**Hand-over after the customer visit: stepper-driven ball screw linear slide, 35 mm frame**

The customer makes small motion units and sells them through dealers to builders of test rigs, dispensers and bench instruments. Their buyers want a short powered slide that arrives complete, bolts down with ordinary keys and runs from a driver they already own. Expect 1,500 a year. The customer also builds other motors in this frame and would like to share parts with them.

What it must do:
- Stroke 120 mm, mounted level.
- Rated thrust 225 N in both directions, applied at the load face. Top speed 40 mm/s.
- Carry 205 N (20.9 kg), centred on the carriage.
- Full steps of 0.02 mm or finer, and no play on reversal.
- Give the host a repeatable zero signal near the motor end, adjustable by the user.

What it must fit:
- No more than 275 mm long, 50 mm wide and 60 mm high, without cables. No more than 1.1 kg.
- Host machine: M3 screws from above, in two rows 25 mm apart, at 40 mm pitch.
- Load: four M3 screws on 25 x 32 mm, with the 32 mm along the travel.
- Motor face to NEMA 14: 35 mm square, M3 on a 26 mm square, 22 mm pilot.
- Supply: 24 V two-phase driver set to 1.5 A a phase; 8.6 W with both phases on and the winding cold. The zero input takes an NPN signal.
- Both cables fixed, 500 mm long, with bare ends. Users will tug on them.

It works indoors in dry, clean air at 5 to 40 °C, with many short moves and long holds under current.

The customer has a machine shop, a press shop, a winding room and clean assembly benches. Outside, they can call on foundries, moulders, sheet-metal and spring shops, grinders, platers, circuit-board houses and the usual bearing and linear-motion suppliers.

**Design reasoning**

**What the brief loads**

The worst push is 225 N at the load face. The motor can also stall against an obstacle, so the thrust path must bear whatever the motor can hold. The 205 N payload goes straight down into the guide. Axes: x across, y along the travel from the motor face, z up.

**1. The screw runs above one rail**

Beside each other, a 32 mm guide block and a nut flange cut to 18 mm already take 50 mm, with no wall between them. That uses up the width limit. I put the screw above a single size 15 miniature rail instead.

The base is 8 mm and the guide 16 mm high, so the carriage starts at z = 24. The screw axis lies at 35 and the load face at 46. The nut flange's flats keep it between z = 26 and 44, below the load.

The push acts 11 mm above the screw: 225 x 11 = 2.5 N m. Over the block's 26.7 mm of steel that is a couple of about 93 N. The guide is rated at 4.61 kN.

**2. The screw is the motor shaft**

A separate motor would need a coupling of about 25 mm and a second wall of about 8 mm. That makes 281 mm, over the limit of 275. With the rotor bonded straight onto the screw's long journal, the stage is 248 mm long and has no coupling to wind up.

**3. A lead of 2 mm**

I expect the motor to hold 0.2 N m and to pull out at 0.14 N m at a crawl, 0.12 at 600 rpm and 0.08 at 1,200. These are estimates until motors are measured. At 90 % efficiency, thrust is 2π x 0.9 x torque / lead.

| | Lead 2 mm | Lead 5 mm |
|---|---|---|
| Full step (200 a turn) | 0.01 mm | 0.025 mm |
| Pull-out at a crawl | 395 N | 158 N |
| Speed for 40 mm/s | 1,200 rpm | 480 rpm |

A lead of 5 fails on both step and thrust. With lead 2, 225 N takes 0.08 N m. An open loop needs about half as much again in reserve, so on these estimates 225 N is usable up to 20 mm/s and 150 N at 40 mm/s, with nothing to spare for the drag of the preloaded nut and pair. Before release the customer must say whether 225 N is needed at 40 mm/s. If so, the motor must give 0.08 x 1.5 = 0.12 N m at 1,200 rpm, and a longer stack with a new winding has to be worked out.

The 8 mm screw is about 7 mm at the root of its track. Over 170 mm between pinned ends it buckles at π² x 206,000 x 122 / 170² = 8.6 kN, so buckling doesn't govern.

**4. Thrust without play**

An ordinary motor has two deep-groove bearings and a wave washer. A 20 N washer gives way under 225 N. I use a matched pair of 706A angular contact bearings, face to face, with 50 N of preload. They bear 1 kN, against 565 N at holding torque.

The pair sits in the motor's pilot, drawn out to 11.5 mm, so 10 of its 12 mm lie inside the bracket's thickness. A threaded ring clamps the outer rings. A lock nut and a spacer clamp the inner ones against the screw's shoulder, and the rotor carries none of this.

The rear 625 slides against its wave washer. The 686 at the tip has 1 mm of room behind it, because screw and aluminium base grow differently. The nut, rated at 1.3 kN, has oversize balls.

**5. Keeping screw and rail parallel**

Bracket and end plate both straddle the rail with 0.12 mm of play, and both are pressed to the same flank before they are tightened. The nut body has 0.25 mm of room all round in the carriage. The screw centres it, and then its flange is clamped.

At 565 N, 27 mm above the foot, the bracket's two M4 screws share 565 x 27 / 7 = 2.2 kN, or 1.1 kN each. Even a class 8.8 M4 has a proof load of 5.1 kN.

**6. The motor**

The stator has eight poles of six teeth, and the rotor has fifty. The air gap is 0.06 mm a side. The stator bore is honed and the rotor ground, each as a bonded stack. Each cap centres in that bore on a spigot 1.6 mm long.

Each pole has 24 turns of 0.3 mm wire. Four coils in series hold about 7.7 m: 0.0175 x 7.7 / 0.0707 = 1.9 ohm. Two phases at 1.5 A then take 2 x 1.5² x 1.9 = 8.6 W.

**7. Zero, stops and cables**

A steel flag on the carriage breaks a slot sensor's beam 2 mm before the motor-end stop. Its slot lets it move 0.5 mm toward the motor and 1.5 mm away, and it still trips before the stop.

The stops are 125 mm apart. At the motor end, the outer parts of the nut's screw heads meet the bracket. At the far end, the carriage meets the end plate.

Neither cable moves. The motor cable passes a rubber grommet, and a cable tie bites into the jacket behind it. A tug therefore ends at the cover's wall and not at the solder joints.

The sensor's cable would have only the sensor's own case to hold it. It loops back under the sensor instead, and a clamp on the bracket's side grips it. The clamp's groove is 2.4 mm deep for a jacket of 2.7, so it squeezes the jacket by 0.3 mm, and the loop behind it stays slack.

**Making it**

- Base, bracket, end plate, carriage and the clamp for the sensor's cable: milled 6061-T6, anodised. Flat bar and few set-ups suit 1,500 a year. A steel base alone would add about 280 g (54 cm³ at 7.85 instead of 2.7 g/cm³) and break the mass limit.
- Caps: die-cast A380, then turned. Drafted walls form the coil room; seats, spigots, faces, threads and screw holes are cut afterwards. Sharing the rear cap and the laminations with other motors would help to justify their tooling.
- Laminations: stamped 0.5 mm electrical steel.
- Insulators: moulded PA6-GF30. Cable cover: moulded PA6.
- Flag: laser-cut and bent. Bearing ring and spacers: turned. Lead board: FR4. Disc and label: die-cut film.
- Bought: rail and guide block, ball screw with ends machined to order, bearings, ring magnet, winding wire, sensor, lock nut, shim, wave washer, grommet, cable tie, cables and screws.

**Assembly and service**

1. Bond and hone the stator; insulate, wind and varnish it. Bond and grind the rotor with its magnet unmagnetised.
2. Clamp the thrust pair in the front cap and set the cap in the bracket. Pass the screw through, then fit spacer and lock nut at 2 N m, holding a 3 mm key in the screw's tip.
3. Bond on the rotor. Add rear spacer and bearing, stator and rear cap. Four M3 x 50 screws draw the motor into the bracket.
4. Connect the cable and close the cover. Magnetise the closed motor, run it and test it at 500 V.
5. Run nut and carriage on from the tip; fit tip bearing and end plate.
6. Screw the rail to the base and slide on the guide block. Lower the drive over the rail, press both notches to one flank and tighten from below. Screw the carriage down.
7. Run the stroke, and tighten the nut last, near the bracket. Fit flag and sensor, and clamp the sensor's cable.

The host's ten screws are reached from above by moving the carriage aside. Bracket and end plate are screwed from below, so the stage must leave the machine before the drive comes off.

**Check against the brief**

| Target | Verdict |
|---|---|
| Stroke 120 mm | Met: 125 mm between stops |
| Thrust 225 N | Not shown: 20 mm/s takes 0.12 N m with the reserve, just what I estimate. Torque and drag to be measured before release; if the torque falls short, the stack must grow |
| Speed 40 mm/s | Not shown at 150 N until the same measurement; missed together with the full 225 N |
| Load 205 N | Met: 205 N and the push's 93 N couple, on a guide rated at 4.61 kN |
| Step 0.02 mm | Met: 0.01 mm |
| No play | To be tested; pair and nut are preloaded, but still give elastically |
| Zero signal | Adjustment met; repeatability to be tested |
| 275 x 50 x 60 mm | Met: about 248 x 43 x 53 mm |
| 1.1 kg | Met: 0.93 kg |
| Host, load and motor patterns | Met: host M3 in two rows 25 mm apart at 40 mm pitch; load M3 on 25 x 32 mm; motor 35 mm square, M3 on 26 mm, pilot 22 mm |
| 24 V, 1.5 A, 8.6 W | Met with a cold winding; temperature under long holds at 40 °C to be tested |
| NPN signal, 500 mm cables | Met: NPN sensor for 5 to 24 V; both cables 500 mm long with bare ends |
| Cable tugs | To be tested; a tie holds the motor's cable and a clamp the sensor's |
| Parts shared with other motors | To be tested against those motors; the front cap's long pilot is special to this one |

Weak spots that stay open:
- The screw runs back under load. Mounted upright, the load would sink when the current is cut. An upright version needs a power-off brake on the screw that holds more than 205 x 2 / (2π) = 65 N mm.
- There is no far-end switch; the host counts steps. Lost steps can bring the carriage to the far stop, so the customer must say whether a second sensor is needed.
- The stops suit a stall at low speed, not a run into them at 40 mm/s. The impact must be worked out against the pair's 1 kN, and buffers sized for the 2 and 3 mm beyond the stroke.
- The 0.06 mm air gap leaves little for error, so every motor gets a run test. The offsets of spigots, bearing seats and rotor bond have yet to be added up against it.
- Screw and rail are open, which suits clean air only.

None of these changes is in the model yet: it still has the shorter stack with its present winding, no brake, no far-end sensor, no buffers, and no cover over screw and rail.

design.py (build123d, millimetres) builds the pieces and their assembly, and ends with product, the parts list, where each made piece names the folder of its shop programs. Its other words: bodies: what moves as one, the first standing still; joins: how the copies of a body hold; joints: a tree, each at 0 in the pose drawn; flexible: thin and springy; stops: copies that meet at the end of a range; couples: gears, screws, belts and cables; cables: drawn only; order: each copy with the way it comes from, and how far; show: about six seconds of the product at work; stands: false if it is held, hung or bolted down; mounted: what a wall, door or bench holds; in_place: wound, tied or threaded where it sits; carries: the load of its use; yearly: how many are made in a year; spec: the ratings, loads, sizes and flows of such a product; lead: screwed in along its way; drives: what moves each axis; tools: tool points with their payload; unit: two parts of one bought reducer or screw; tolerances: datums, sizes and fits that matter, by piece. Part 1 of 2:

FILE: design.py
"""Linear stage: a 35 mm hybrid stepper whose shaft is a ball screw, above one miniature profile rail.

x runs across the stage, y along the rail away from the motor, z up; y = 0 is the motor's mounting face.
"""

import math

from build123d import *


# ---- Stage
STROKE = 120
WIDTH = 35  # base, bracket, end plate and motor
BASE_T = 8
AXIS_Z = 35  # screw axis above the underside
BRACKET_T = 14
END_T = 9
END_Y = BRACKET_T + STROKE + 60  # inner face of the end plate
LENGTH = END_Y + END_T
EDGE = 0.3  # chamfer on milled edges
LEAD_IN = 0.4  # chamfer at the mouth of a seat

# ---- Screw holes, by thread size
PITCH = {2: 0.4, 3: 0.5, 4: 0.7}
TAP_DRILL = {2: 1.6, 3: 2.5, 4: 3.3}
CLEARANCE = {2: 2.4, 3: 3.4, 4: 4.5}
COUNTERBORE = {2: 4.3, 3: 6, 4: 7.5}

# ---- Base
HOLE_PITCH = 40
STATIONS = LENGTH // HOLE_PITCH
STATION_Y = [LENGTH / 2 + (k - (STATIONS - 1) / 2) * HOLE_PITCH for k in range(STATIONS)]
MOUNT_X = 12.5  # two rows of M3 holes for the host machine
MOUNT_SINK = 3.5
BRACKET_FOOT = (12.5, BRACKET_T / 2)  # x, y of its two M4 screws from below
BRACKET_FOOT_SINK = 4.3
END_FOOT = (11.5, END_Y + 3.5)  # x, y of its two M3 screws from below
END_FOOT_SINK = 3.3
FOOT_THREAD = 7.5

# ---- Profile rail and guide block, size 15 miniature (MGN15C)
RAIL_W, RAIL_H = 15, 10
RAIL_L = LENGTH - 1
RAIL_HOLE, RAIL_SINK = 3.5, 4.5
TRACK_Z = 6.3  # ball tracks above the rail's underside
GUIDE_W, GUIDE_H, GUIDE_GAP = 32, 16, 4
GUIDE_STEEL_L, GUIDE_CAP_L, GUIDE_WIPER_L = 26.7, 6.7, 1
GUIDE_LEG_X, GUIDE_SHOULDER_Z = 10.5, 9  # the return tubes lie outside the legs, under the shoulders
GUIDE_HOLES = (25, 20)  # M3, across and along
GUIDE_THREAD = 4
WIPER_SCREW = (9, 13)  # x, z
GUIDE_BALL, GUIDE_BALLS, GUIDE_TURN_R = 2.4, 24, 2.6  # one circuit a side

# ---- Motor bracket and end plate: both are pressed to the same ground flank of the rail, which sets the screw parallel to it
NOTCH_PLAY = 0.12
NOTCH_W, NOTCH_H = RAIL_W + NOTCH_PLAY, RAIL_H + 0.4
AXIS_H = AXIS_Z - BASE_T
BRACKET_H = AXIS_H + WIDTH / 2
BRACKET_R = 2
BRACKET_RELIEF = 4  # drilled corners of the notch
TIE_THREAD = 9  # the motor's tie screws end in the bracket
END_SHOULDER_H = 20.5
END_CROWN_R = 10
END_NECK_R, END_CORNER_R = 3.5, 3
END_RELIEF = 3
END_HOLE_D, END_HOLE_H, END_HOLE_DEPTH = 4.5, 13, 3  # hole above the rail
END_BORE = 10  # behind the tip bearing
END_SPARE = (6.5, 11.5)  # y, z between two spare M2 holes in its edge

# ---- Carriage
CARRIAGE_W, CARRIAGE_L, CARRIAGE_H = 34, 48, 22
CARRIAGE_Y = 53.5
CARRIAGE_Z = BASE_T + GUIDE_H
CARRIAGE_SINK = 9.5
CARRIAGE_BORE, NUT_SEAT_L = 10, 13
NUT_FLOAT = 0.25  # room round the nut's body: the screw centres the nut, and then its flange is clamped
DATUM_H = 1.5  # a shoulder that lies against the guide block's reference edge
NUT_H = AXIS_Z - CARRIAGE_Z
LOAD_HOLES = (25, 32)  # M3, across and along
LOAD_THREAD = 6
NUT_THREAD = 7
SIDE_THREAD = 4.8  # M2 holes for flag and sensor

# ---- Ball screw 8 x 2 and its nut; z runs from the motor's mounting face and from the flange's seat
SCREW_D, LEAD = 8, 2
BALL, BALL_CIRCLE_R, GROOVE_R = 1.2, 4.15, 0.62
NUT_D, NUT_L, NUT_BORE = 14, 12, 8.6
FLANGE_D, FLANGE_T, FLANGE_FLATS, FLANGE_PCD = 27, 4, 18, 21
NUT_HOLES = [(FLANGE_PCD / 2 * math.cos(math.radians(a)), FLANGE_PCD / 2 * math.sin(math.radians(a))) for a in (30, 150, 210, 330)]
NUT_Y = CARRIAGE_Y - CARRIAGE_L / 2
NUT_TRACK = 1.5  # where the first circuit starts
CIRCUITS, CIRCUIT_BALLS = 3, 17
RETURN_ANGLE, RETURN_LIFT = 64, 0.52  # the balls cross the thread's crest within this angle
DEFLECTOR = (5.6, 3.6)
NUT_WIPER_D, NUT_WIPER_T = 11, 1.5
TIP_FLOAT = 1  # room behind the tip bearing, whose outer ring slides in the end plate
TIP_HEX, TIP_HEX_DEPTH = 3, 3.5  # a key holds the shaft here against the lock nut
JOURNAL_PRESS, JOURNAL_PLAY = 0.008, 0.01  # m5 under the tip and rear bearings; g5 under the pair that the lock nut clamps

# ---- Bearings: bore, outside, width, outside of the inner ring
FRONT_BEARING = (6, 17, 6, 9.9)  # 706A, angular contact; a matched pair, face to face, takes the thrust both ways without play
PAIR_L = 2 * FRONT_BEARING[2]
REAR_BEARING = (5, 16, 5, 8.5)  # 625
TIP_BEARING = (6, 13, 5, 8.2)  # 686

# ---- Motor, NEMA 14. Caps and insulators stand on the stack's end, with +z away from it
FRONT_CAP_L, STACK_L, REAR_CAP_L = 8, 30, 7
MOTOR_L = FRONT_CAP_L + STACK_L + REAR_CAP_L
MOTOR_HOLES = 26  # M3 on a square
PILOT_D, PILOT_L, PILOT_PLAY = 22, 11.5, 0.04  # the pilot is drawn out to house the thrust pair
CAP_CORNER, CAP_CORNER_R = 2.2, 1
DRAFT_OUT, DRAFT_PILOT, DRAFT_IN, CAST_R = 1, 1.5, 3, 0.6
POCKET_R = 16.1  # from the axis to the flats of the octagonal room for the coil ends
FRONT_POCKET, REAR_POCKET = 5.5, 3.4
WIRE_WAY_R, WIRE_WAY_DEPTH, WINDOW_W = 14.5, 5, 14  # in the rear cap
BOSS_R = 11.5  # as cast
SPIGOT_L, SPIGOT_PLAY, SPIGOT_RELIEF = 1.6, 0.01, 0.15  # centres each cap in the stator's honed bore
LIP_BORE, FRONT_LIP = 12, 1.5
RING_D, RING_PITCH, RING_L, RING_EDGE = 18, 0.75, 5, 0.5
RING_HEX, RING_PILOT = 12, 12.2
RING_RELIEF_D, RING_RELIEF_W, RING_REACH = 18.3, 1.5, 0.3  # the pair stands proud of its seat by RING_REACH
TIE_SEAT, TIE_SINK, TIE_L = 5.9, 2.5, 50
COVER_THREAD = 3.2

# ---- Stator and rotor, 1.8 degrees a step. Each stack is built to its height within half a sheet, so the counts are nominal.
# The stator is bonded on a mandrel and its bore honed; the rotor is bonded on an arbor, with a stepped blade in its tooth gaps, and ground on it
SHEET_T = 0.5
STATOR_SHEETS = round(STACK_L / SHEET_T)
STATOR_CORNER, STATOR_CORNER_R = 5.6, 3
STATOR_HOLE = 3.2
ROTOR_D, AIR_GAP, GRIND_STOCK = 22, 0.06, 0.06
STATOR_BORE = ROTOR_D + 2 * AIR_GAP
POLES, POLE_TEETH, ROTOR_TEETH = 8, 6, 50
TOOTH_GAP, TOOTH_DEPTH = 0.82, 0.45
POLE_W, SHOE_R, YOKE_R, SLOT_MOUTH = 3, 12.3, 15.8, 1.2
ROTOR_SHEETS = 23  # in each half
MAGNET_D, MAGNET_BORE, MAGNET_T = 21, 5.5, 2
ROTOR_L = 2 * ROTOR_SHEETS * SHEET_T + MAGNET_T
ROTOR_BORE, ROTOR_PLAY = 5.4, 0.012  # the lock nut passes over this journal; the play is a side's, for the adhesive
SHAFT_FLAT = 2.52  # clocks the rotor
ROTOR_SET_BACK = 2.4  # from the stack's front end
SPACER_D, FRONT_SPACER_BORE, REAR_SPACER_BORE, REAR_SPACER_L = 8.4, 6.1, 5.1, 1.5
NUT_PITCH, LOCK_NUT_AF, LOCK_NUT_T = 0.5, 10, 3
WAVE_OD, WAVE_ID, WAVE_T, WAVE_H = 15.6, 12.8, 0.2, 0.9  # the wave washer is 1.9 high when free
SHIM_OD, SHIM_ID, SHIM_T = 15.9, 10, 0.5  # DIN 988, 16 d12; chosen from 0.1 to 1 so that the wave washer has its height

# ---- Stations on the motor shaft, as y
STACK_FRONT, STACK_REAR = -FRONT_CAP_L, -FRONT_CAP_L - STACK_L
SHOULDER_Y = PILOT_L - FRONT_LIP
FRONT_BEARING_Y = SHOULDER_Y - PAIR_L
STACK_MIDDLE = (STACK_FRONT + STACK_REAR) / 2
ROTOR_FRONT = STACK_FRONT - ROTOR_SET_BACK
ROTOR_REAR = ROTOR_FRONT - ROTOR_L
LOCK_NUT_Y = ROTOR_FRONT + LOCK_NUT_T  # it clamps only the pair and the front spacer; the rotor stops on its back
SHAFT_STEP = ROTOR_REAR + SHEET_T  # inside the rotor, so that the rear spacer lies on the small journal whatever the rotor's length
REAR_BEARING_Y = ROTOR_REAR - REAR_SPACER_L - REAR_BEARING[2]
SHAFT_END = REAR_BEARING_Y - 0.8
THREAD_FROM = SHOULDER_Y + LEAD + (NUT_Y + NUT_TRACK - SHOULDER_Y) % LEAD
THREAD_TURNS = math.ceil((END_Y + GROOVE_R - THREAD_FROM) / LEAD)  # the track runs out at the tip, where the nut is run on from its sleeve
FRONT_SPACER_L = FRONT_BEARING_Y - LOCK_NUT_Y
FRONT_SEAT = FRONT_CAP_L + SHOULDER_Y  # floors of the bearing seats, above each cap's rim
RING_RELIEF_Z = FRONT_SEAT - PAIR_L + RING_REACH
REAR_SEAT = STACK_REAR - REAR_BEARING_Y + WAVE_H + SHIM_T

# ---- Insulators, coils and lead board
LINER_T, LINER_PLAY, GUARD_H, STRAP_T = 0.9, 0.05, 3, 0.85
LINER_L, LINER_DRAFT, LINER_MOUTH = STACK_L / 2 - 0.15, 0.5, 1.5  # the two insulators meet in the middle of the stack
LINER_LEAN = LINER_L * math.tan(math.radians(LINER_DRAFT))
COIL_BUILD = 2.1  # six layers of four turns of 0.3 wire; four coils give 1.9 ohm and 3 mH
COIL_R = (SHOE_R + YOKE_R) / 2
COIL_T = YOKE_R - SHOE_R - 2 * (LINER_T + LINER_PLAY + LINER_LEAN)
COIL_EYE = POLE_W + 2 * (LINER_T + LINER_PLAY + LINER_LEAN)
SHELF_R, SHELF_W, SHELF_T = 18.4, 12.2, 1
BOARD_FROM, BOARD_TO, BOARD_W, BOARD_T, BOARD_R = 13.6, 21, 12.6, 0.8, 0.8
PEG_R, PEG_SPAN, PEG_D, PEG_HOLE = 17.2, 9.4, 1.2, 1.5
PAD_PITCH, COIL_PAD_R, CORE_PAD_R, CORE_HOLE = 2, 15.2, 19.5, 0.8
PAD_Y = [(k - 1.5) * PAD_PITCH for k in range(4)]

# ---- Cable cover; x runs along the motor, from its rear face, and z away from its side
COVER_L, COVER_W, COVER_H = 14, 26, 8
COVER_RIM_H, COVER_CORNER = 3.7, 2.8
COVER_BLEND, COVER_EDGE_R = 1.5, 0.5
COVER_HUMP_W, COVER_TOP_W, COVER_TOP_BACK = 22, 14.4, 2.4
COVER_WALL, COVER_ROOM_W = 1.2, 14.2
COVER_SCREW_X, COVER_SCREW_SPAN, COVER_SEAT = 4.5, 20, 1.5
MOTOR_CABLE, SENSOR_CABLE = 5, 2.7
GROMMET_NECK, GROMMET_D, GROMMET_T, GROMMET_GROOVE = 6.4, 8.4, 1, COVER_WALL + 0.15
GROMMET_BORE = 4.6  # the jacket squeezes its wall by a fifth
CABLE_TIE_BORE, CABLE_TIE_BAND, CABLE_TIE_HEAD, CABLE_TIE_TURN = 4.3, (2.3, 0.8), (4.4, 4.6, 2.9), 28  # cable tie, drawn tight on the jacket
CABLE_TIE_Y = COVER_L - MOTOR_L - GROMMET_GROOVE - GROMMET_T - CABLE_TIE_HEAD[1] / 2
CABLE_X = -WIDTH / 2 - GROMMET_NECK / 2
CORE, WIRE = 1, 0.3  # the cable's cores and the winding wire
WIRE_RISE, WIRE_RUN_R, LINK_R = 4.3, (12.9, 12.5, 12.5, 12.5), (13.5, 13.95)  # ways of the winding's ends and links

# ---- Slot sensor, an ultra-small U with a slot of 5 and two M2 holes at 8, and flag
SENSOR_L, SENSOR_H, SENSOR_T = 16, 13.4, 6.5
SENSOR_SLOT_W, SENSOR_SLOT_L, SENSOR_BEAM = 5, 6, 2.5  # the beam lies this far behind the fork's tips
SENSOR_Y, SENSOR_BACK, SENSOR_HOLES = 6, 3, 8  # its screws; the case behind them; their distance
CLAMP_L, CLAMP_H, CLAMP_T = 5, 13, 4  # clamp for the sensor's cable; its screws have the sensor's distance
CLAMP_GROOVE, CLAMP_GRIP = 3, 2.4  # width and depth; the groove is shallower than the cable, and squeezes its jacket
CLAMP_Y, CLAMP_Z = 11.5, 15  # its holes pass between the bracket's foot screws and its far face, below the tie screws
FLAG_T, FLAG_BEND_R = 0.6, 0.6  # thin enough for the brake's narrowest die
FLAG_Y, FLAG_Z, FLAG_HOLES = 36, 33, 6  # between its two screws; the flag's lengths are measured from here
FLAG_H, FLAG_HEEL, FLAG_TAIL = 6, 7, 7
FLAG_SLOT_L, FLAG_SLOT_W, FLAG_SLOT_Y = 10, 2.2, -0.5  # 0.5 toward the motor and 1.5 away; at both ends it trips before the stop, and clears the fork
FLAG_ROOT, FLAG_NOSE = 7.5, 10.5  # the bend runs between these; only this shallow nose and the finger enter the fork
FLAG_REACH, FLAG_TIP, FLAG_FINGER_W = 6, 13, 4
FLAG_BEND_Z = FLAG_H / 2 - FLAG_T - FLAG_BEND_R  # where the leg ends and the finger turns outward

# ---- Films
FILM_T, DISC_D, LABEL = 0.1, 20, (20, 11)
LABEL_Y = -38.5

TRAVEL = [BRACKET_T - (NUT_Y - FLANGE_T - 3), END_Y - (CARRIAGE_Y + CARRIAGE_L / 2)]
HOME = SENSOR_Y - SENSOR_BACK + SENSOR_L - SENSOR_BEAM - (FLAG_Y - FLAG_TIP)  # the finger reaches the beam; the stroke begins here

LOW = (Align.CENTER, Align.CENTER, Align.MIN)
HIGH = (Align.CENTER, Align.CENTER, Align.MAX)


def drilled_depth(size, thread):
    """A blind hole is drilled past its thread, for the tap's lead."""
    return thread + 1.6 * PITCH[size]


def tapped_hole(size, thread):
    """A blind tapped hole down from z = 0, ending in the drill's point."""
    r, core, deep = size / 2, TAP_DRILL[size] / 2, drilled_depth(size, thread)
    with BuildPart(mode=Mode.PRIVATE) as hole:
        with BuildSketch(Plane.XZ):
            Polygon((0, 0), (0, -deep - 0.6 * core), (core, -deep), (core, -thread), (r, -thread), (r, 0), align=None)
        revolve(axis=Axis.Z)
    return hole.part


def side_plane(x, y, z):
    """The side face at x, looking outward; its first axis runs along the rail."""
    return Plane((x, y, z), x_dir=(0, 1, 0), z_dir=(math.copysign(1, x), 0, 0))


def rail_notch(relief):
    """The notch over the rail, with a drilled relief in each corner."""
    with BuildSketch(mode=Mode.PRIVATE) as notch:
        Rectangle(NOTCH_W, NOTCH_H, align=(Align.CENTER, Align.MIN))
        with Locations((-NOTCH_W / 2, NOTCH_H), (NOTCH_W / 2, NOTCH_H)):
            Circle(relief / 2)
    return notch.sketch


# ---------------------------------------------------------------- Frame and carriage


def base_outline():
    with BuildSketch(mode=Mode.PRIVATE) as outline:
        Rectangle(WIDTH, LENGTH, align=(Align.CENTER, Align.MIN))
    return outline.sketch


def make_base():
    with BuildPart() as base:
        with BuildSketch():
            add(base_outline())
        extrude(amount=BASE_T)
        chamfer(base.edges().filter_by(Axis.Z, reverse=True), EDGE)
        with Locations([(0, y, BASE_T) for y in STATION_Y]):
            Hole(3 / 2)  # M3 for the rail
            with GridLocations(2 * MOUNT_X, 1, 2, 1):
                CounterBoreHole(CLEARANCE[3] / 2, COUNTERBORE[3] / 2, MOUNT_SINK)
        for size, (x, y), sink in ((4, BRACKET_FOOT, BRACKET_FOOT_SINK), (3, END_FOOT, END_FOOT_SINK)):
            with Locations([Location((side * x, y, 0), (180, 0, 0)) for side in (-1, 1)]):
                CounterBoreHole(CLEARANCE[size] / 2, COUNTERBORE[size] / 2, sink)
    return base.part


def bracket_outline():
    with BuildSketch(mode=Mode.PRIVATE) as outline:
        Rectangle(WIDTH, BRACKET_H, align=(Align.CENTER, Align.MIN))
        fillet(outline.vertices().group_by(Axis.Y)[-1], BRACKET_R)
    return outline.sketch


def make_motor_bracket():
    with BuildPart() as bracket:
        with BuildSketch(Plane.XZ):
            add(bracket_outline())
        extrude(amount=-BRACKET_T)
        chamfer([e for e in bracket.edges().filter_by(Plane.XZ) if e.center().Z > 0], EDGE)
        with BuildSketch(Plane.XZ):
            add(rail_notch(BRACKET_RELIEF))
        extrude(amount=-BRACKET_T, mode=Mode.SUBTRACT)
        with Locations(Location((0, 0, AXIS_H), (90, 0, 0))):  # H7 seat of the NEMA 14 pilot
            CounterSinkHole(PILOT_D / 2, PILOT_D / 2 + LEAD_IN, counter_sink_angle=90)
            with GridLocations(MOTOR_HOLES, MOTOR_HOLES, 2, 2):
                add(tapped_hole(3, TIE_THREAD), mode=Mode.SUBTRACT)
        with Locations([Location((side * BRACKET_FOOT[0], BRACKET_FOOT[1], 0), (180, 0, 0)) for side in (-1, 1)]):
            add(tapped_hole(4, FOOT_THREAD), mode=Mode.SUBTRACT)
        with Locations(side_plane(-WIDTH / 2, SENSOR_Y, AXIS_H), side_plane(-WIDTH / 2, CLAMP_Y, CLAMP_Z - BASE_T)):  # sensor, and its cable's clamp
            with GridLocations(1, SENSOR_HOLES, 1, 2):
                add(tapped_hole(2, SIDE_THREAD), mode=Mode.SUBTRACT)
    return bracket.part


def end_plate_outline():
    with BuildSketch(mode=Mode.PRIVATE) as outline:
        Rectangle(WIDTH, END_SHOULDER_H, align=(Align.CENTER, Align.MIN))
        fillet(outline.vertices().group_by(Axis.Y)[-1], END_CORNER_R)
        Rectangle(2 * END_CROWN_R, AXIS_H, align=(Align.CENTER, Align.MIN))
        with Locations((0, AXIS_H)):
            Circle(END_CROWN_R)
        fillet([v for v in outline.vertices() if math.dist((abs(v.X), v.Y), (END_CROWN_R, END_SHOULDER_H)) < 0.01], END_NECK_R)
    return outline.sketch


def make_end_plate():
    with BuildPart() as plate:
        with BuildSketch(Plane.XZ):
            add(end_plate_outline())
        extrude(amount=-END_T)
        chamfer([e for e in plate.edges().filter_by(Plane.XZ) if e.center().Z > 0], EDGE)
        with BuildSketch(Plane.XZ):
            add(rail_notch(END_RELIEF))
        extrude(amount=-END_T, mode=Mode.SUBTRACT)
        with Locations(Location((0, 0, AXIS_H), (90, 0, 0))):  # seat of the 686 bearing
            CounterSinkHole(TIP_BEARING[1] / 2, TIP_BEARING[1] / 2 + EDGE, TIP_BEARING[2] + TIP_FLOAT, counter_sink_angle=90)
            Hole(END_BORE / 2)
        with Locations(Location((0, 0, END_HOLE_H), (90, 0, 0))):
            Hole(END_HOLE_D / 2, END_HOLE_DEPTH)
            with Locations((0, 0, -END_HOLE_DEPTH)):  # the drill's point
                Cone(0, END_HOLE_D / 2, 0.3 * END_HOLE_D, align=HIGH, mode=Mode.SUBTRACT)
        with Locations([Location((side * END_FOOT[0], END_FOOT[1] - END_Y, 0), (180, 0, 0)) for side in (-1, 1)]):
            add(tapped_hole(3, FOOT_THREAD), mode=Mode.SUBTRACT)
        with Locations(side_plane(-WIDTH / 2, *END_SPARE)):
            with GridLocations(1, SENSOR_HOLES, 1, 2):
                add(tapped_hole(2, SIDE_THREAD), mode=Mode.SUBTRACT)
    return plate.part


def carriage_outline():
    with BuildSketch(mode=Mode.PRIVATE) as outline:
        Rectangle(CARRIAGE_W, CARRIAGE_L)
        chamfer(outline.vertices(), EDGE)
    return outline.sketch


def make_carriage():
    with BuildPart() as carriage:
        with BuildSketch():
            add(carriage_outline())
        extrude(amount=CARRIAGE_H)
        chamfer(carriage.edges().group_by(Axis.Z)[-1], EDGE)
        with BuildSketch():
            add(carriage_outline())
            split(bisect_by=Plane.YZ.offset(GUIDE_W / 2))
        extrude(amount=-DATUM_H)
        with Locations((0, 0, CARRIAGE_H)):
            with GridLocations(*GUIDE_HOLES, 2, 2):
                CounterBoreHole(CLEARANCE[3] / 2, COUNTERBORE[3] / 2, CARRIAGE_SINK)
            with GridLocations(*LOAD_HOLES, 2, 2):
                add(tapped_hole(3, LOAD_THREAD), mode=Mode.SUBTRACT)
        with Locations(Location((0, -CARRIAGE_L / 2, NUT_H), (90, 0, 0))):  # the ball nut's flange seats on this end
            CounterSinkHole(NUT_D / 2 + NUT_FLOAT, NUT_D / 2 + NUT_FLOAT + LEAD_IN, NUT_SEAT_L, counter_sink_angle=90)
            Hole(CARRIAGE_BORE / 2)
            with Locations(NUT_HOLES):
                add(tapped_hole(3, NUT_THREAD), mode=Mode.SUBTRACT)
        for side in (-1, 1):  # the flag's holes; a spare pair for the user lies at the other side and end
            with Locations(side_plane(side * CARRIAGE_W / 2, side * (CARRIAGE_Y - FLAG_Y), FLAG_Z - CARRIAGE_Z)):
                with GridLocations(FLAG_HOLES, 1, 2, 1):
                    add(tapped_hole(2, SIDE_THREAD), mode=Mode.SUBTRACT)
    return carriage.part


def flag_leg():
    """The slotted leg, with a shallow nose that carries the bend."""
    with BuildSketch(mode=Mode.PRIVATE) as leg:
        Polygon((-FLAG_HEEL, -FLAG_H / 2), (FLAG_TAIL, -FLAG_H / 2), (FLAG_TAIL, FLAG_H / 2), (FLAG_T - FLAG_ROOT, FLAG_H / 2), (-FLAG_ROOT, FLAG_BEND_Z),
                (-FLAG_NOSE, FLAG_BEND_Z), (-FLAG_NOSE, 0), (-FLAG_HEEL, 0), align=None)
        fillet([v for v in leg.vertices() if abs(v.Y - FLAG_BEND_Z) > 0.01], FLAG_T / 2)
        with Locations((FLAG_SLOT_Y, 0)):
            SlotOverall(FLAG_SLOT_L, FLAG_SLOT_W, mode=Mode.SUBTRACT)
    return leg.sketch


def flag_finger():
    """The flat beyond the bend, seen from above; it has blunt corners."""
    root, inner = -FLAG_T - FLAG_BEND_R, FLAG_FINGER_W - FLAG_REACH
    with BuildSketch(mode=Mode.PRIVATE) as finger:
        Polygon((root, -FLAG_ROOT), (-FLAG_REACH, -FLAG_ROOT), (-FLAG_REACH, -FLAG_TIP), (inner, -FLAG_TIP), (inner, -FLAG_NOSE), (root, -FLAG_NOSE), align=None)
        fillet([v for v in finger.vertices() if v.X < root - 0.01], FLAG_T / 2)
    return finger.sketch


def make_flag():
    """A leg, and a finger folded out from its top. The origin lies on the carriage's side, between the two screws."""
    with BuildPart() as flag:
        with BuildSketch(Plane.YZ):
            add(flag_leg())
        extrude(amount=-FLAG_T)
        with BuildSketch(Plane.XZ.offset(FLAG_ROOT)):
            with Locations((-FLAG_T - FLAG_BEND_R, FLAG_BEND_Z)):
                Circle(FLAG_BEND_R + FLAG_T)
                Circle(FLAG_BEND_R, mode=Mode.SUBTRACT)
                Rectangle(FLAG_H, FLAG_H, align=Align.MIN, mode=Mode.INTERSECT)
        extrude(amount=FLAG_NOSE - FLAG_ROOT)
        with BuildSketch(Plane.XY.offset(FLAG_H / 2)):
            add(flag_finger())
        extrude(amount=-FLAG_T)
    return flag.part


def make_cable_clamp():
    """Holds the sensor's cable on the bracket. The origin lies on its seat, between the two screws; the cable runs along y."""
    half = CLAMP_L / 2
    with BuildPart() as clamp:
        with BuildSketch(Plane.YZ):
            RectangleRounded(CLAMP_L, CLAMP_H, 1)
            with GridLocations(1, SENSOR_HOLES, 1, 2):
                Circle(CLEARANCE[2] / 2, mode=Mode.SUBTRACT)
        extrude(amount=-CLAMP_T)
        with BuildSketch():  # the groove, blunt where the jacket leaves it
            Polygon((0, -half), (0, half), (-CLAMP_GRIP - EDGE, half), (-CLAMP_GRIP, half - EDGE), (-CLAMP_GRIP, EDGE - half), (-CLAMP_GRIP - EDGE, -half), align=None)
        extrude(amount=CLAMP_GROOVE / 2, both=True, mode=Mode.SUBTRACT)
    return clamp.part


# ---------------------------------------------------------------- Motor


def chamfered_square(corner, radius):
    """The motor's outline: a square whose corners are cut and blended."""
    with BuildSketch(mode=Mode.PRIVATE) as outline:
        Rectangle(WIDTH, WIDTH)
        chamfer(outline.vertices(), corner)
        fillet(outline.vertices(), radius)
    return outline.sketch


def octagon(across):
    """An octagon with a flat at this distance from the axis behind each pole."""
    with BuildSketch(mode=Mode.PRIVATE) as outline:
        RegularPolygon(across, POLES, major_radius=False, rotation=180 / POLES)
    return outline.sketch


def drafted(outline, height, angle, radius=0):
    """An outline drawn up from z = 0, narrowing by the draft angle, with this radius round its top."""
    with BuildPart(mode=Mode.PRIVATE) as body:
        with BuildSketch():
            add(outline)
        extrude(amount=height, taper=angle)
        if radius:
            fillet(body.faces().sort_by(Axis.Z)[-1].edges(), radius)
    return body.part


def cap_boss(floor, stock):
    """The bearing boss as cast, from the spigot's end up to the cap's floor."""
    end = -SPIGOT_L - stock
    root = BOSS_R + (floor - end) * math.tan(math.radians(DRAFT_IN))
    with BuildPart(mode=Mode.PRIVATE) as boss:
        with BuildSketch(Plane.XZ) as profile:
            Polygon((0, end), (BOSS_R, end), (root, floor), (root + 1, floor), (root + 1, floor + 1), (0, floor + 1), align=None)
            fillet(profile.vertices().sort_by_distance((root, floor))[0], CAST_R)
        revolve(axis=Axis.Z)
    return boss.part


def cap_pocket(depth):
    with BuildSketch(mode=Mode.PRIVATE) as room:
        add(octagon(POCKET_R))
        fillet(room.vertices(), 1.2)
    return drafted(room.sketch, depth, DRAFT_IN, CAST_R)


def front_cap_casting(stock):
    """The front cap before it is bored, with this much stock on its mounting face, pilot and spigot."""
    pilot = (PILOT_D - PILOT_PLAY) / 2 + stock
    with BuildPart(mode=Mode.PRIVATE) as cap:
        add(drafted(chamfered_square(CAP_CORNER, CAP_CORNER_R), FRONT_CAP_L + stock, DRAFT_OUT))
        with Locations((0, 0, FRONT_CAP_L + stock)):
            if stock:
                Cone(pilot + PILOT_L * math.tan(math.radians(DRAFT_PILOT)), pilot, PILOT_L, align=LOW)
                fillet(cap.faces().filter_by(Plane.XY).sort_by(Axis.Z)[-2].inner_wires()[0].edges(), CAST_R)
            else:
                Cylinder(pilot, PILOT_L, align=LOW)
        add(cap_pocket(FRONT_POCKET), mode=Mode.SUBTRACT)
        add(cap_boss(FRONT_POCKET, stock))
    return cap.part


def rear_cap_room():
    """Room for the coil ends, the way for their links, and the window for the lead board."""
    with BuildSketch(mode=Mode.PRIVATE) as way:
        Circle(WIRE_WAY_R)
        Rectangle(WIDTH / 2 + 2, WINDOW_W, align=(Align.MAX, Align.CENTER))
        fillet([v for v in way.vertices() if abs(v.Y) > 1], 1)
    with BuildPart(mode=Mode.PRIVATE) as room:
        add(cap_pocket(REAR_POCKET))
        add(drafted(way.sketch, WIRE_WAY_DEPTH, DRAFT_IN, CAST_R))
    return room.part


def rear_cap_casting(stock):
    """The rear cap before it is bored, with this much stock on its spigot."""
    with BuildPart(mode=Mode.PRIVATE) as cap:
        add(drafted(chamfered_square(CAP_CORNER, CAP_CORNER_R), REAR_CAP_L, DRAFT_OUT))
        chamfer(cap.edges().group_by(Axis.Z)[-1], EDGE)
        add(rear_cap_room(), mode=Mode.SUBTRACT)
        add(cap_boss(WIRE_WAY_DEPTH, stock))
        with Locations((0, 0, REAR_CAP_L)):
            with GridLocations(MOTOR_HOLES, MOTOR_HOLES, 2, 2):
                Cone(TIE_SEAT / 2, TIE_SEAT / 2 + TIE_SINK * math.tan(math.radians(DRAFT_IN)), TIE_SINK, align=HIGH, mode=Mode.SUBTRACT)
    return cap.part


def spigot_cut():
    """What the lathe takes off the boss to leave the spigot, with its lead-in."""
    r = (STATOR_BORE - SPIGOT_PLAY) / 2
    with BuildPart(mode=Mode.PRIVATE) as cut:
        with BuildSketch(Plane.XZ):
            Polygon((r - EDGE, -SPIGOT_L), (r + 1, -SPIGOT_L), (r + 1, SPIGOT_RELIEF), (r, SPIGOT_RELIEF), (r, EDGE - SPIGOT_L), align=None)
        revolve(axis=Axis.Z)
    return cut.part


def make_front_cap():
    seat, relief, top = FRONT_BEARING[1] / 2, RING_RELIEF_Z, FRONT_CAP_L + PILOT_L
    with BuildPart() as cap:
        add(front_cap_casting(0))
        chamfer(cap.edges().group_by(Axis.Z)[-1], EDGE)
        add(spigot_cut(), mode=Mode.SUBTRACT)
        with BuildSketch(Plane.XZ):  # thread M18 x 0.75, whose crests lead the bearings in; its relief; H6 seat of the two 706A; lip
            Polygon((0, -SPIGOT_L), (RING_D / 2, -SPIGOT_L), (RING_D / 2, relief - RING_RELIEF_W), (RING_RELIEF_D / 2, relief - RING_RELIEF_W),
                    (RING_RELIEF_D / 2, relief), (seat, relief), (seat, FRONT_SEAT), (LIP_BORE / 2, FRONT_SEAT), (LIP_BORE / 2, top), (0, top), align=None)
        revolve(axis=Axis.Z, mode=Mode.SUBTRACT)
        with GridLocations(MOTOR_HOLES, MOTOR_HOLES, 2, 2):
            Hole(CLEARANCE[3] / 2)
    return cap.part


def make_rear_cap():
    seat = REAR_BEARING[1] / 2
    with BuildPart() as cap:
        add(rear_cap_casting(0))
        add(spigot_cut(), mode=Mode.SUBTRACT)
        with BuildSketch(Plane.XZ):  # H6 seat in which the 625 bearing slides, lip
            Polygon((0, -SPIGOT_L), (seat + EDGE, -SPIGOT_L), (seat, EDGE - SPIGOT_L), (seat, REAR_SEAT), (LIP_BORE / 2, REAR_SEAT),
                    (LIP_BORE / 2, REAR_CAP_L), (0, REAR_CAP_L), align=None)
        revolve(axis=Axis.Z, mode=Mode.SUBTRACT)
        with GridLocations(MOTOR_HOLES, MOTOR_HOLES, 2, 2):
            Hole(CLEARANCE[3] / 2)
        with Locations(side_plane(-WIDTH / 2, 0, REAR_CAP_L - COVER_SCREW_X)):
            with GridLocations(COVER_SCREW_SPAN, 1, 2, 1):
                add(tapped_hole(2, COVER_THREAD), mode=Mode.SUBTRACT)
    return cap.part


def make_bearing_ring():
    """Draws the thrust pair's outer rings together, which sets their preload; a hexagon key of 12 turns it."""
    with BuildPart() as ring:
        Cylinder(RING_D / 2, RING_L, align=HIGH)
        chamfer(ring.edges().filter_by(GeomType.CIRCLE), RING_EDGE)
        with BuildSketch():
            Circle(RING_PILOT / 2)
            RegularPolygon(RING_HEX / 2, 6, major_radius=False)
        extrude(amount=-RING_L, mode=Mode.SUBTRACT)
    return ring.part


def stator_opening(stock=0):
    """The bore with the gaps between the pole teeth, and this much stock for honing."""
    step = 360 / ROTOR_TEETH
    with BuildSketch(mode=Mode.PRIVATE) as opening:
        Circle(STATOR_BORE / 2 - stock)
        for pole in range(POLES):
            with PolarLocations(STATOR_BORE / 2, POLE_TEETH - 1, 360 * pole / POLES - step * (POLE_TEETH - 2) / 2, step * (POLE_TEETH - 1)):
                Rectangle(2 * TOOTH_DEPTH, TOOTH_GAP)
    return opening.sketch


def stator_slots():
    """The winding slots between the poles, each with its mouth."""
    with BuildSketch(mode=Mode.PRIVATE) as slots:
        add(octagon(YOKE_R))
        add(octagon(SHOE_R), mode=Mode.SUBTRACT)
        with PolarLocations(COIL_R, POLES):
            Rectangle(YOKE_R - SHOE_R + 1, POLE_W, mode=Mode.SUBTRACT)
        with PolarLocations(SHOE_R, POLES, 180 / POLES):
            Rectangle(4, SLOT_MOUTH)
    return slots.sketch


def make_stator_lamination():
    with BuildPart() as sheet:
        with BuildSketch():
            add(chamfered_square(STATOR_CORNER, STATOR_CORNER_R))
            add(stator_opening(), mode=Mode.SUBTRACT)
            add(stator_slots(), mode=Mode.SUBTRACT)
            with GridLocations(MOTOR_HOLES, MOTOR_HOLES, 2, 2):
                Circle(STATOR_HOLE / 2, mode=Mode.SUBTRACT)
        extrude(amount=SHEET_T)
    return sheet.part


def rotor_outline(stock=0):
    """The toothed rim, with this much stock for grinding."""
    with BuildSketch(mode=Mode.PRIVATE) as outline:
        Circle(ROTOR_D / 2 + stock)
        with PolarLocations(ROTOR_D / 2, ROTOR_TEETH, 90 / ROTOR_TEETH):
            Rectangle(2 * TOOTH_DEPTH, TOOTH_GAP, mode=Mode.SUBTRACT)
    return outline.sketch


def make_rotor_lamination():
    """The teeth stand a quarter pitch off the flat, so that a half which is turned over stands half a pitch off the other."""
    with BuildPart() as sheet:
        with BuildSketch():
            add(rotor_outline())
            Circle(ROTOR_BORE / 2, mode=Mode.SUBTRACT)
            with Locations((SHAFT_FLAT + ROTOR_PLAY, 0)):
                Rectangle(1, ROTOR_BORE, align=(Align.MIN, Align.CENTER))
        extrude(amount=SHEET_T)
    return sheet.part


def ring(outside, bore, height, edge=0):
    with BuildPart(mode=Mode.PRIVATE) as body:
        Cylinder(outside / 2, height, align=LOW)
        Hole(bore / 2)
        if edge:
            chamfer(body.edges().filter_by(GeomType.CIRCLE), edge)
    return body.part


def make_front_spacer():
    return ring(SPACER_D, FRONT_SPACER_BORE, FRONT_SPACER_L)


def make_rear_spacer():
    return ring(SPACER_D, REAR_SPACER_BORE, REAR_SPACER_L)


def make_rotor_magnet():
    return ring(MAGNET_D, MAGNET_BORE, MAGNET_T, 0.15)


def slot_section(inset, z):
    """The winding slot on +x, between two poles, with its walls moved in by this much."""
    half = math.pi / POLES
    outer, inner, flank = YOKE_R - inset, SHOE_R + inset, POLE_W / 2 + inset
    corners = [(r * math.cos(half) + flank * math.sin(half), r * math.sin(half) - flank * math.cos(half)) for r in (outer, inner)]
    with BuildSketch(Plane.XY.offset(z), mode=Mode.PRIVATE) as section:
        Polygon((outer / math.cos(half), 0), *corners, (inner / math.cos(half), 0), *[(x, -y) for x, y in corners[::-1]], align=None)
    return section.sketch


def slot_plug(inset):
    """Fills that slot from the stack's end to the liner's, with the liner's draft."""
    with BuildPart(mode=Mode.PRIVATE) as plug:
        loft([slot_section(inset, 0), slot_section(inset + LINER_LEAN, -LINER_L)], ruled=True)
    return plug.part


def liner_room():
    """The inside of one slot's liner, with the mouth through which the winding needle runs."""
    with BuildPart(mode=Mode.PRIVATE) as room:
        with BuildSketch():
            with Locations((SHOE_R + 1, 0)):
                Rectangle(3, LINER_MOUTH)
        extrude(amount=-LINER_L, taper=LINER_DRAFT)
        add(slot_plug(LINER_PLAY + LINER_T))
    return room.part


def liner_rooms():
    with BuildPart(mode=Mode.PRIVATE) as rooms:
        with PolarLocations(0, POLES, 180 / POLES):
            add(liner_room())
    return rooms.part


def insulator_frame():
    """A rim, a guard and a saddle for each pole, and a liner for each slot."""
    rim, guard = YOKE_R - LINER_PLAY, SHOE_R + LINER_PLAY
    with BuildPart(mode=Mode.PRIVATE) as frame:
        with BuildSketch():
            add(octagon(guard + LINER_T))
            add(octagon(guard), mode=Mode.SUBTRACT)
            with PolarLocations(SHOE_R + 1, POLES, 180 / POLES):
                Rectangle(3, LINER_MOUTH, mode=Mode.SUBTRACT)
        extrude(amount=GUARD_H)
        with BuildSketch():
            add(octagon(rim))
            add(octagon(rim - LINER_T), mode=Mode.SUBTRACT)
        extrude(amount=GUARD_H)
        with BuildSketch():
            with PolarLocations(COIL_R, POLES):
                Rectangle(rim - guard, POLE_W + 2 * (LINER_PLAY + LINER_T))
        extrude(amount=STRAP_T)
        with PolarLocations(0, POLES, 180 / POLES):
            add(slot_plug(LINER_PLAY))
        add(liner_rooms(), mode=Mode.SUBTRACT)
    return frame.part


def make_front_insulator():
    return insulator_frame()


def make_rear_insulator():
    with BuildPart() as insulator:
        add(insulator_frame())
        with BuildSketch(Plane.XY.offset(GUARD_H)):  # shelf for the lead board
            with Locations((-SHELF_R, 0)):
                Rectangle(SHELF_R - YOKE_R + LINER_T / 2, SHELF_W, align=(Align.MIN, Align.CENTER))
        extrude(amount=-SHELF_T)
        with Locations((-PEG_R, 0, GUARD_H)):
            with GridLocations(1, PEG_SPAN, 1, 2):
                Cylinder(PEG_D / 2, BOARD_T + 0.4, align=LOW)
    return insulator.part


def make_coil():
    """One pole's winding; the pole runs along x and the stack along z."""
    pole = STACK_L + 2 * STRAP_T
    with BuildPart() as coil:
        with BuildSketch(Plane.YZ):
            RectangleRounded(COIL_EYE + 2 * COIL_BUILD, pole + 2 * COIL_BUILD, COIL_BUILD)
            Rectangle(COIL_EYE, pole, mode=Mode.SUBTRACT)
        extrude(amount=COIL_T / 2, both=True)
        fillet(coil.faces().filter_by(Axis.X).sort_by(Axis.X)[0].outer_wire().edges(), 0.5)
    return coil.part


def make_lead_board():
    """Joins the four winding ends to the cable's cores; the origin lies on the motor's axis."""
    with BuildPart() as board:
        with BuildSketch():
            with Locations((-BOARD_TO, 0)):
                RectangleRounded(BOARD_TO - BOARD_FROM, BOARD_W, BOARD_R, align=(Align.MIN, Align.CENTER))
            with Locations((-PEG_R, -PEG_SPAN / 2), (-PEG_R, PEG_SPAN / 2)):
                Circle(PEG_HOLE / 2, mode=Mode.SUBTRACT)
            with Locations([(-CORE_PAD_R, y) for y in PAD_Y]):
                Circle(CORE_HOLE / 2, mode=Mode.SUBTRACT)
        extrude(amount=BOARD_T)
    return board.part


def cover_outline(z, back, width, corner, inset=0):
    """The cover's section at height z: drafted in front, with two cut corners behind."""
    lean = z * math.tan(math.radians(DRAFT_OUT))
    x0, x1, y = back + inset, COVER_L - lean - inset, width / 2 - inset
    with BuildSketch(Plane.XY.offset(z), mode=Mode.PRIVATE) as section:
        Polygon((x0 + corner, -y), (x1, -y), (x1, y), (x0 + corner, y), (x0, y - corner), (x0, corner - y), align=None)
    return section.sketch


def cover_body():
    """The cover's outside: a rim, and on it a hump that slopes on three sides."""
    lean = COVER_RIM_H * math.tan(math.radians(DRAFT_OUT))
    step = (COVER_W - COVER_HUMP_W) / 2
    with BuildPart(mode=Mode.PRIVATE) as body:
        loft([cover_outline(0, 0, COVER_W, COVER_CORNER), cover_outline(COVER_RIM_H, lean, COVER_W - 2 * lean, COVER_CORNER)], ruled=True)
        loft([cover_outline(COVER_RIM_H, lean, COVER_HUMP_W, COVER_CORNER - step + lean),
              cover_outline(COVER_H, COVER_TOP_BACK, COVER_TOP_W, COVER_CORNER - step + lean)], ruled=True)
        ledge = body.edges().filter_by(Axis.X).filter_by_position(Axis.Z, COVER_RIM_H - 0.01, COVER_RIM_H + 0.01)
        fillet(ledge.filter_by_position(Axis.Y, -COVER_HUMP_W / 2 - 0.01, COVER_HUMP_W / 2 + 0.01), COVER_BLEND)
        fillet(body.edges().group_by(Axis.Z)[-1], COVER_EDGE_R)
    return body.part


def grommet_neck():
    """The U that the grommet fills; its flat lies on the stator."""
    with BuildSketch(mode=Mode.PRIVATE) as neck:
        with Locations((0, GROMMET_NECK / 2)):
            Circle(GROMMET_NECK / 2)
        Trapezoid(GROMMET_NECK + 0.2, GROMMET_NECK / 2, math.degrees(math.atan2(GROMMET_NECK / 2, 0.1)), align=(Align.CENTER, Align.MIN))
    return neck.sketch


def cover_room():
    """Room for the board and the cores, two pockets that keep the walls even, and the notch that holds the grommet."""
    top, ledge = COVER_H - COVER_WALL, COVER_RIM_H - COVER_WALL
    pocket_x, front = COVER_SCREW_X + COUNTERBORE[2] / 2 + COVER_WALL, COVER_L - COVER_WALL

    def pocket(z, width):
        lean = z * math.tan(math.radians(DRAFT_OUT))
        with BuildSketch(Plane.XY.offset(z), mode=Mode.PRIVATE) as section:
            with Locations((pocket_x + lean, 0)):
                Rectangle(front - pocket_x - 2 * lean, width, align=(Align.MIN, Align.CENTER))
        return section.sketch

    with BuildPart(mode=Mode.PRIVATE) as room:
        loft([cover_outline(z, back, COVER_ROOM_W + 2 * COVER_WALL - z / 10, 0.5, COVER_WALL)
              for z, back in ((0, 0), (COVER_RIM_H, 0.2), (top, 1.9))], ruled=True)
        loft([pocket(0, COVER_W - 2 * COVER_WALL), pocket(ledge, COVER_W - 2 * COVER_WALL - 0.1)], ruled=True)
        loft([pocket(ledge, COVER_HUMP_W - COVER_WALL), pocket(top, COVER_TOP_W - COVER_WALL)], ruled=True)
        with BuildSketch(Plane.YZ.offset(front - COVER_WALL)):
            add(grommet_neck())
        extrude(amount=2 * COVER_WALL)
    return room.part


def make_cable_cover():
    with BuildPart() as cover:
        add(cover_body())
        add(cover_room(), mode=Mode.SUBTRACT)
        with Locations((COVER_SCREW_X, 0, COVER_SEAT)):
            with GridLocations(1, COVER_SCREW_SPAN, 1, 2):
                Cone(COUNTERBORE[2] / 2, COUNTERBORE[2] / 2 + 0.1, COVER_H - COVER_SEAT, align=LOW, mode=Mode.SUBTRACT)
                Hole(CLEARANCE[2] / 2)
    return cover.part


def make_cable_grommet():
    """Guards the motor cable; its two flanges straddle the cover's front wall, on whose foot the origin lies."""
    with BuildPart() as grommet:
        with Locations(Location((0, 0, GROMMET_NECK / 2), (0, 90, 0))):
            Cylinder(GROMMET_D / 2, GROMMET_T, align=LOW)
        fillet(grommet.edges().group_by(Axis.X)[-1], GROMMET_T / 2)
        split(bisect_by=Plane.XY)
        with BuildSketch(Plane.YZ):
            add(grommet_neck())
        extrude(amount=-GROMMET_GROOVE)
        with Locations((-GROMMET_GROOVE, 0, 0)):
            Box(GROMMET_T, GROMMET_D, GROMMET_NECK, align=(Align.MAX, Align.CENTER, Align.MIN))
        with Locations(Location((0, 0, GROMMET_NECK / 2), (0, 90, 0))):
            Hole(GROMMET_BORE / 2)
    return grommet.part


def make_cable_tie():
    """Bites into the jacket behind the grommet, so that a pull on the cable ends at the cover's wall; the cable runs along y"""
    r, (width, thick) = CABLE_TIE_BORE / 2, CABLE_TIE_BAND
    with BuildPart() as tie:
        with Locations((-r - thick / 2, 0, -r)):
            Box(*CABLE_TIE_HEAD, align=HIGH)
            fillet(tie.edges().filter_by(Axis.Z), thick)
            fillet(tie.faces().sort_by(Axis.Z)[0].edges(), thick / 3)
        with BuildSketch(Plane.XZ):
            Circle(r + thick)
            Rectangle(r + thick, r + thick, align=Align.MAX)
            Circle(r, mode=Mode.SUBTRACT)
        extrude(amount=width / 2, both=True)
    return tie.part


def make_rear_disc():
    """Closes the hole behind the rear bearing."""
    with BuildPart() as disc:
        Cylinder(DISC_D / 2, FILM_T, align=LOW)
    return disc.part


def make_oval_label():
    with BuildPart() as label:
        with BuildSketch():
            Ellipse(LABEL[0] / 2, LABEL[1] / 2)
        extrude(amount=FILM_T)
    return label.part


# ---------------------------------------------------------------- Bought: ball screw and nut


def ball_groove():
    """One right-hand turn of the ball track, from z = 0 at +x."""
    with BuildPart(mode=Mode.PRIVATE) as groove:
        with BuildLine():
            Helix(LEAD, LEAD, BALL_CIRCLE_R)
        with BuildSketch(Plane.XZ):
            with Locations((BALL_CIRCLE_R, 0)):
                Circle(GROOVE_R)
        sweep(is_frenet=True)
    return groove.part


def make_ball_screw():
    """Its long end is the motor's shaft: a journal of 6 for the thrust pair, a thread M6 x 0.5, the rotor's journal with a flat, and a journal of 5."""
    front, rotor, rear = (FRONT_BEARING[0] - JOURNAL_PLAY) / 2, ROTOR_BORE / 2 - ROTOR_PLAY, (REAR_BEARING[0] + JOURNAL_PRESS) / 2
    r, tip = SCREW_D / 2, (TIP_BEARING[0] + JOURNAL_PRESS) / 2
    step, shoulder, end = SHAFT_STEP, END_Y, END_Y + TIP_BEARING[2] + 1
    with BuildPart() as screw:
        with BuildSketch(Plane.XZ):
            Polygon((0, SHAFT_END), (rear - EDGE, SHAFT_END), (rear, SHAFT_END + EDGE), (rear, step), (rotor, step + SHEET_T), (rotor, ROTOR_FRONT),
                    (front, ROTOR_FRONT + EDGE), (front, SHOULDER_Y), (r, SHOULDER_Y), (r, shoulder - EDGE), (r - EDGE, shoulder),
                    (tip, shoulder), (tip, end - LEAD_IN), (tip - LEAD_IN, end), (0, end), align=None)
        revolve(axis=Axis.Z)
        with Locations((SHAFT_FLAT, 0, step)):
            Box(1, ROTOR_BORE, ROTOR_FRONT + EDGE - step, align=(Align.MIN, Align.CENTER, Align.MIN), mode=Mode.SUBTRACT)
        with BuildSketch(Plane.XY.offset(end)):
            RegularPolygon(TIP_HEX / 2, 6, major_radius=False)
        extrude(amount=-TIP_HEX_DEPTH, mode=Mode.SUBTRACT)
        with Locations([(0, 0, THREAD_FROM + turn * LEAD) for turn in range(THREAD_TURNS)]):
            add(ball_groove(), mode=Mode.SUBTRACT)
    return screw.part


def circuit_point(angle):
    """A ball's centre at this angle of its circuit: along the thread, and round 0 degrees over the crest back to the turn before."""
    angle = (angle + RETURN_ANGLE / 2) % 360 - RETURN_ANGLE / 2
    t = min(angle / RETURN_ANGLE + 0.5, 1)
    r = BALL_CIRCLE_R + RETURN_LIFT * math.sin(math.pi * t)
    z = LEAD * (angle / 360 + (1 + math.cos(math.pi * t)) / 2)
    return Vector(r * math.cos(math.radians(angle)), r * math.sin(math.radians(angle)), z)


def circuit_balls():
    """The centres of one circuit's balls, evenly spaced along their way."""
    way = Edge.make_spline([circuit_point(a) for a in range(0, 360, 4)], periodic=True)
    return [way.position_at(k / CIRCUIT_BALLS) for k in range(CIRCUIT_BALLS)]


CIRCUIT_PLACES = [Location((0, 0, NUT_TRACK + k * LEAD * (1 + 1 / CIRCUITS)), (0, 0, 360 * k / CIRCUITS)) for k in range(CIRCUITS)]


def deflector_plug():
    """The room of a deflector: an oblong pocket through the nut's wall."""
    with BuildPart(mode=Mode.PRIVATE) as plug:
        with BuildSketch(Plane.YZ):
            with Locations((0, LEAD / 2)):
                SlotOverall(*DEFLECTOR)
        extrude(amount=NUT_D)
    return plug.part

def make_ball_nut():
    with BuildPart() as nut:
        with BuildSketch():
            Circle(FLANGE_D / 2)
            Rectangle(FLANGE_D, FLANGE_FLATS, mode=Mode.INTERSECT)
        extrude(amount=-FLANGE_T)
        chamfer(nut.edges().group_by(Axis.Z)[0], EDGE)
        Cylinder(NUT_D / 2 - 0.01, NUT_L, align=LOW)  # g6
        chamfer(nut.edges().group_by(Axis.Z)[-1], LEAD_IN)
        Hole(NUT_BORE / 2)
        with Locations(NUT_HOLES):
            Hole(CLEARANCE[3] / 2)
        with Locations((0, 0, -FLANGE_T), (0, 0, NUT_L - NUT_WIPER_T)):
            Cylinder(NUT_WIPER_D / 2, NUT_WIPER_T, align=LOW, mode=Mode.SUBTRACT)
        with Locations([(0, 0, NUT_TRACK + turn * LEAD) for turn in range(-1, CIRCUITS + 1)]):
            add(ball_groove(), mode=Mode.SUBTRACT)
        with Locations(CIRCUIT_PLACES):
            add(deflector_plug(), mode=Mode.SUBTRACT)
    return nut.part


def make_ball_deflector():
    """Its S-shaped channel lifts each ball over the thread's crest."""
    with BuildPart() as deflector:
        add(ring(NUT_D - 0.2, NUT_BORE, 4 * LEAD).moved(Location((0, 0, -LEAD))))
        add(deflector_plug(), mode=Mode.INTERSECT)
        with BuildLine() as channel:
            Spline([circuit_point(a) for a in range(-56, 57, 8)])
        with BuildSketch(Plane(channel.line @ 0, z_dir=channel.line % 0)):
            Circle(GROOVE_R + 0.02)
        sweep(mode=Mode.SUBTRACT)
    return deflector.part


def make_nut_wiper():
    return ring(NUT_WIPER_D, SCREW_D + 0.1, NUT_WIPER_T)


def ball(diameter):
    with BuildPart(mode=Mode.PRIVATE) as body:
        Sphere(diameter / 2)
    return body.part


def make_nut_ball():
    return ball(BALL)


# ---------------------------------------------------------------- Bought: profile rail and guide block


def make_rail():
    with BuildPart() as rail:
        with BuildSketch(Plane.XZ) as section:
            Rectangle(RAIL_W, RAIL_H, align=(Align.CENTER, Align.MIN))
            chamfer(section.vertices(), 0.5)
            with Locations((-RAIL_W / 2, TRACK_Z), (RAIL_W / 2, TRACK_Z)):
                Circle(GUIDE_BALL / 2 + 0.02, mode=Mode.SUBTRACT)
                Polygon((0, -1.8), (1, -0.6), (1, 0.6), (0, 1.8), (-1, 0.6), (-1, -0.6), align=None, mode=Mode.SUBTRACT)
        extrude(amount=RAIL_L / 2, both=True)
        with Locations([(0, y - LENGTH / 2, RAIL_H) for y in STATION_Y]):
            CounterBoreHole(RAIL_HOLE / 2, COUNTERBORE[3] / 2, RAIL_SINK)
            CounterSinkHole(RAIL_HOLE / 2, COUNTERBORE[3] / 2 + EDGE, 1, counter_sink_angle=90)
    return rail.part


def guide_section(width, top, play):
    """A section that straddles the rail with this much play."""
    with BuildSketch(mode=Mode.PRIVATE) as section:
        with Locations((0, GUIDE_GAP)):
            Rectangle(width, top - GUIDE_GAP, align=(Align.CENTER, Align.MIN))
        chamfer(section.vertices().group_by(Axis.Y)[-1], EDGE)
        Rectangle(RAIL_W + 2 * play, RAIL_H + play, align=(Align.CENTER, Align.MIN), mode=Mode.SUBTRACT)
    return section.sketch


WIPER_SCREWS = [Location((side * WIPER_SCREW[0], 0, WIPER_SCREW[1]), (-90, 0, 0)) for side in (-1, 1)]


def make_guide_block():
    with BuildPart() as block:
        with BuildSketch(Plane.XZ):
            add(guide_section(GUIDE_W, GUIDE_H, 0.3))
            with Locations((-RAIL_W / 2, TRACK_Z), (RAIL_W / 2, TRACK_Z)):
                Circle(GUIDE_BALL / 2 + 0.02, mode=Mode.SUBTRACT)
            with GridLocations(GUIDE_W / 2 + GUIDE_LEG_X, 1, 2, 1):
                Rectangle(GUIDE_W / 2 - GUIDE_LEG_X, 2 * GUIDE_SHOULDER_Z, mode=Mode.SUBTRACT)
            with Locations((-GUIDE_W / 2, GUIDE_H - 4), (GUIDE_W / 2, GUIDE_H - 4)):  # run-out under the ground reference edges
                Circle(0.2, mode=Mode.SUBTRACT)
        extrude(amount=GUIDE_STEEL_L / 2, both=True)
        with Locations((0, 0, GUIDE_H)):
            with GridLocations(*GUIDE_HOLES, 2, 2):
                Hole(3 / 2, GUIDE_THREAD + 0.5)
        with Locations((0, -GUIDE_STEEL_L / 2), (0, GUIDE_STEEL_L / 2)):
            with Locations(WIPER_SCREWS):
                Cylinder(2 / 2, 6, mode=Mode.SUBTRACT)
    return block.part


def make_guide_return_tube():
    with BuildPart() as tube:
        with BuildSketch(Plane.XZ):
            with Locations((GUIDE_LEG_X, GUIDE_GAP)):
                Rectangle(GUIDE_W / 2 - GUIDE_LEG_X, GUIDE_SHOULDER_Z - GUIDE_GAP, align=Align.MIN)
            with Locations((RAIL_W / 2 + 2 * GUIDE_TURN_R, TRACK_Z)):
                Circle(GUIDE_BALL / 2 + 0.1, mode=Mode.SUBTRACT)
        extrude(amount=GUIDE_STEEL_L / 2, both=True)
    return tube.part


def make_guide_cap():
    """Turns the balls from the rail's tracks into the return tubes."""
    with BuildPart() as cap:
        with BuildSketch(Plane.XZ):
            add(guide_section(GUIDE_W - 0.2, GUIDE_H - 0.5, 0.3))
        extrude(amount=-GUIDE_CAP_L)
        with Locations([(side * (RAIL_W / 2 + GUIDE_TURN_R), 0, TRACK_Z) for side in (-1, 1)]):
            Torus(GUIDE_TURN_R, GUIDE_BALL / 2 + 0.1, rotation=(0, 0, -90), mode=Mode.SUBTRACT)
        with Locations(WIPER_SCREWS):
            Hole(2.1 / 2)
    return cap.part


def make_guide_wiper():
    with BuildPart() as wiper:
        with BuildSketch(Plane.XZ):
            add(guide_section(GUIDE_W - 0.6, GUIDE_H - 0.7, 0.05))
            with Locations((-RAIL_W / 2 - 0.05, TRACK_Z), (RAIL_W / 2 + 0.05, TRACK_Z)):  # lips in the tracks
                Circle(GUIDE_BALL / 2)
        extrude(amount=-GUIDE_WIPER_L)
        with Locations(WIPER_SCREWS):
            Hole(2.1 / 2)
    return wiper.part


def make_guide_ball():
    return ball(GUIDE_BALL)


def guide_balls():
    """The centres of the balls in both circuits."""
    way = SlotCenterToCenter(GUIDE_STEEL_L, 2 * GUIDE_TURN_R, rotation=90, mode=Mode.PRIVATE).wire()
    return [Vector(side * (RAIL_W / 2 + GUIDE_TURN_R), 0, TRACK_Z) + way.position_at(k / GUIDE_BALLS) for side in (-1, 1) for k in range(GUIDE_BALLS)]


# ---------------------------------------------------------------- Bought: sensor, bearings and fasteners


def make_slot_sensor():
    """The origin lies on its seat, between the two screws; the beam crosses the slot along z."""
    with BuildPart() as sensor:
        with BuildSketch(Plane.YZ):
            with Locations((-SENSOR_BACK, 0)):
                RectangleRounded(SENSOR_L, SENSOR_H, EDGE, align=(Align.MIN, Align.CENTER))
            with Locations((SENSOR_L - SENSOR_BACK, 0)):
                Rectangle(2 * SENSOR_SLOT_L, SENSOR_SLOT_W, mode=Mode.SUBTRACT)
            with GridLocations(1, SENSOR_HOLES, 1, 2):
                Circle(CLEARANCE[2] / 2, mode=Mode.SUBTRACT)
        extrude(amount=-SENSOR_T)
        with Locations((-SENSOR_T, -SENSOR_BACK, 0)):  # window of the indicator lamp
            Box(0.8, 2 * SENSOR_BACK, 3, mode=Mode.SUBTRACT)
        with Locations((-SENSOR_T / 2, SENSOR_L - SENSOR_BACK - SENSOR_BEAM, 0)):  # slits of the beam
            Box(1.8, 0.8, SENSOR_SLOT_W + 1, mode=Mode.SUBTRACT)
        with Locations(Location((-SENSOR_T / 2, -SENSOR_BACK, 0), (90, 0, 0))):  # collar of the cable
            Cylinder(SENSOR_CABLE / 2 + 0.4, 0.6, align=LOW)
    return sensor.part


def inner_ring(bore, outside, width, middle):
    with BuildPart(mode=Mode.PRIVATE) as body:
        Cylinder(middle / 2, width, align=LOW)
        Hole(bore / 2)
        chamfer(body.edges().filter_by(GeomType.CIRCLE), 0.15)
    return body.part
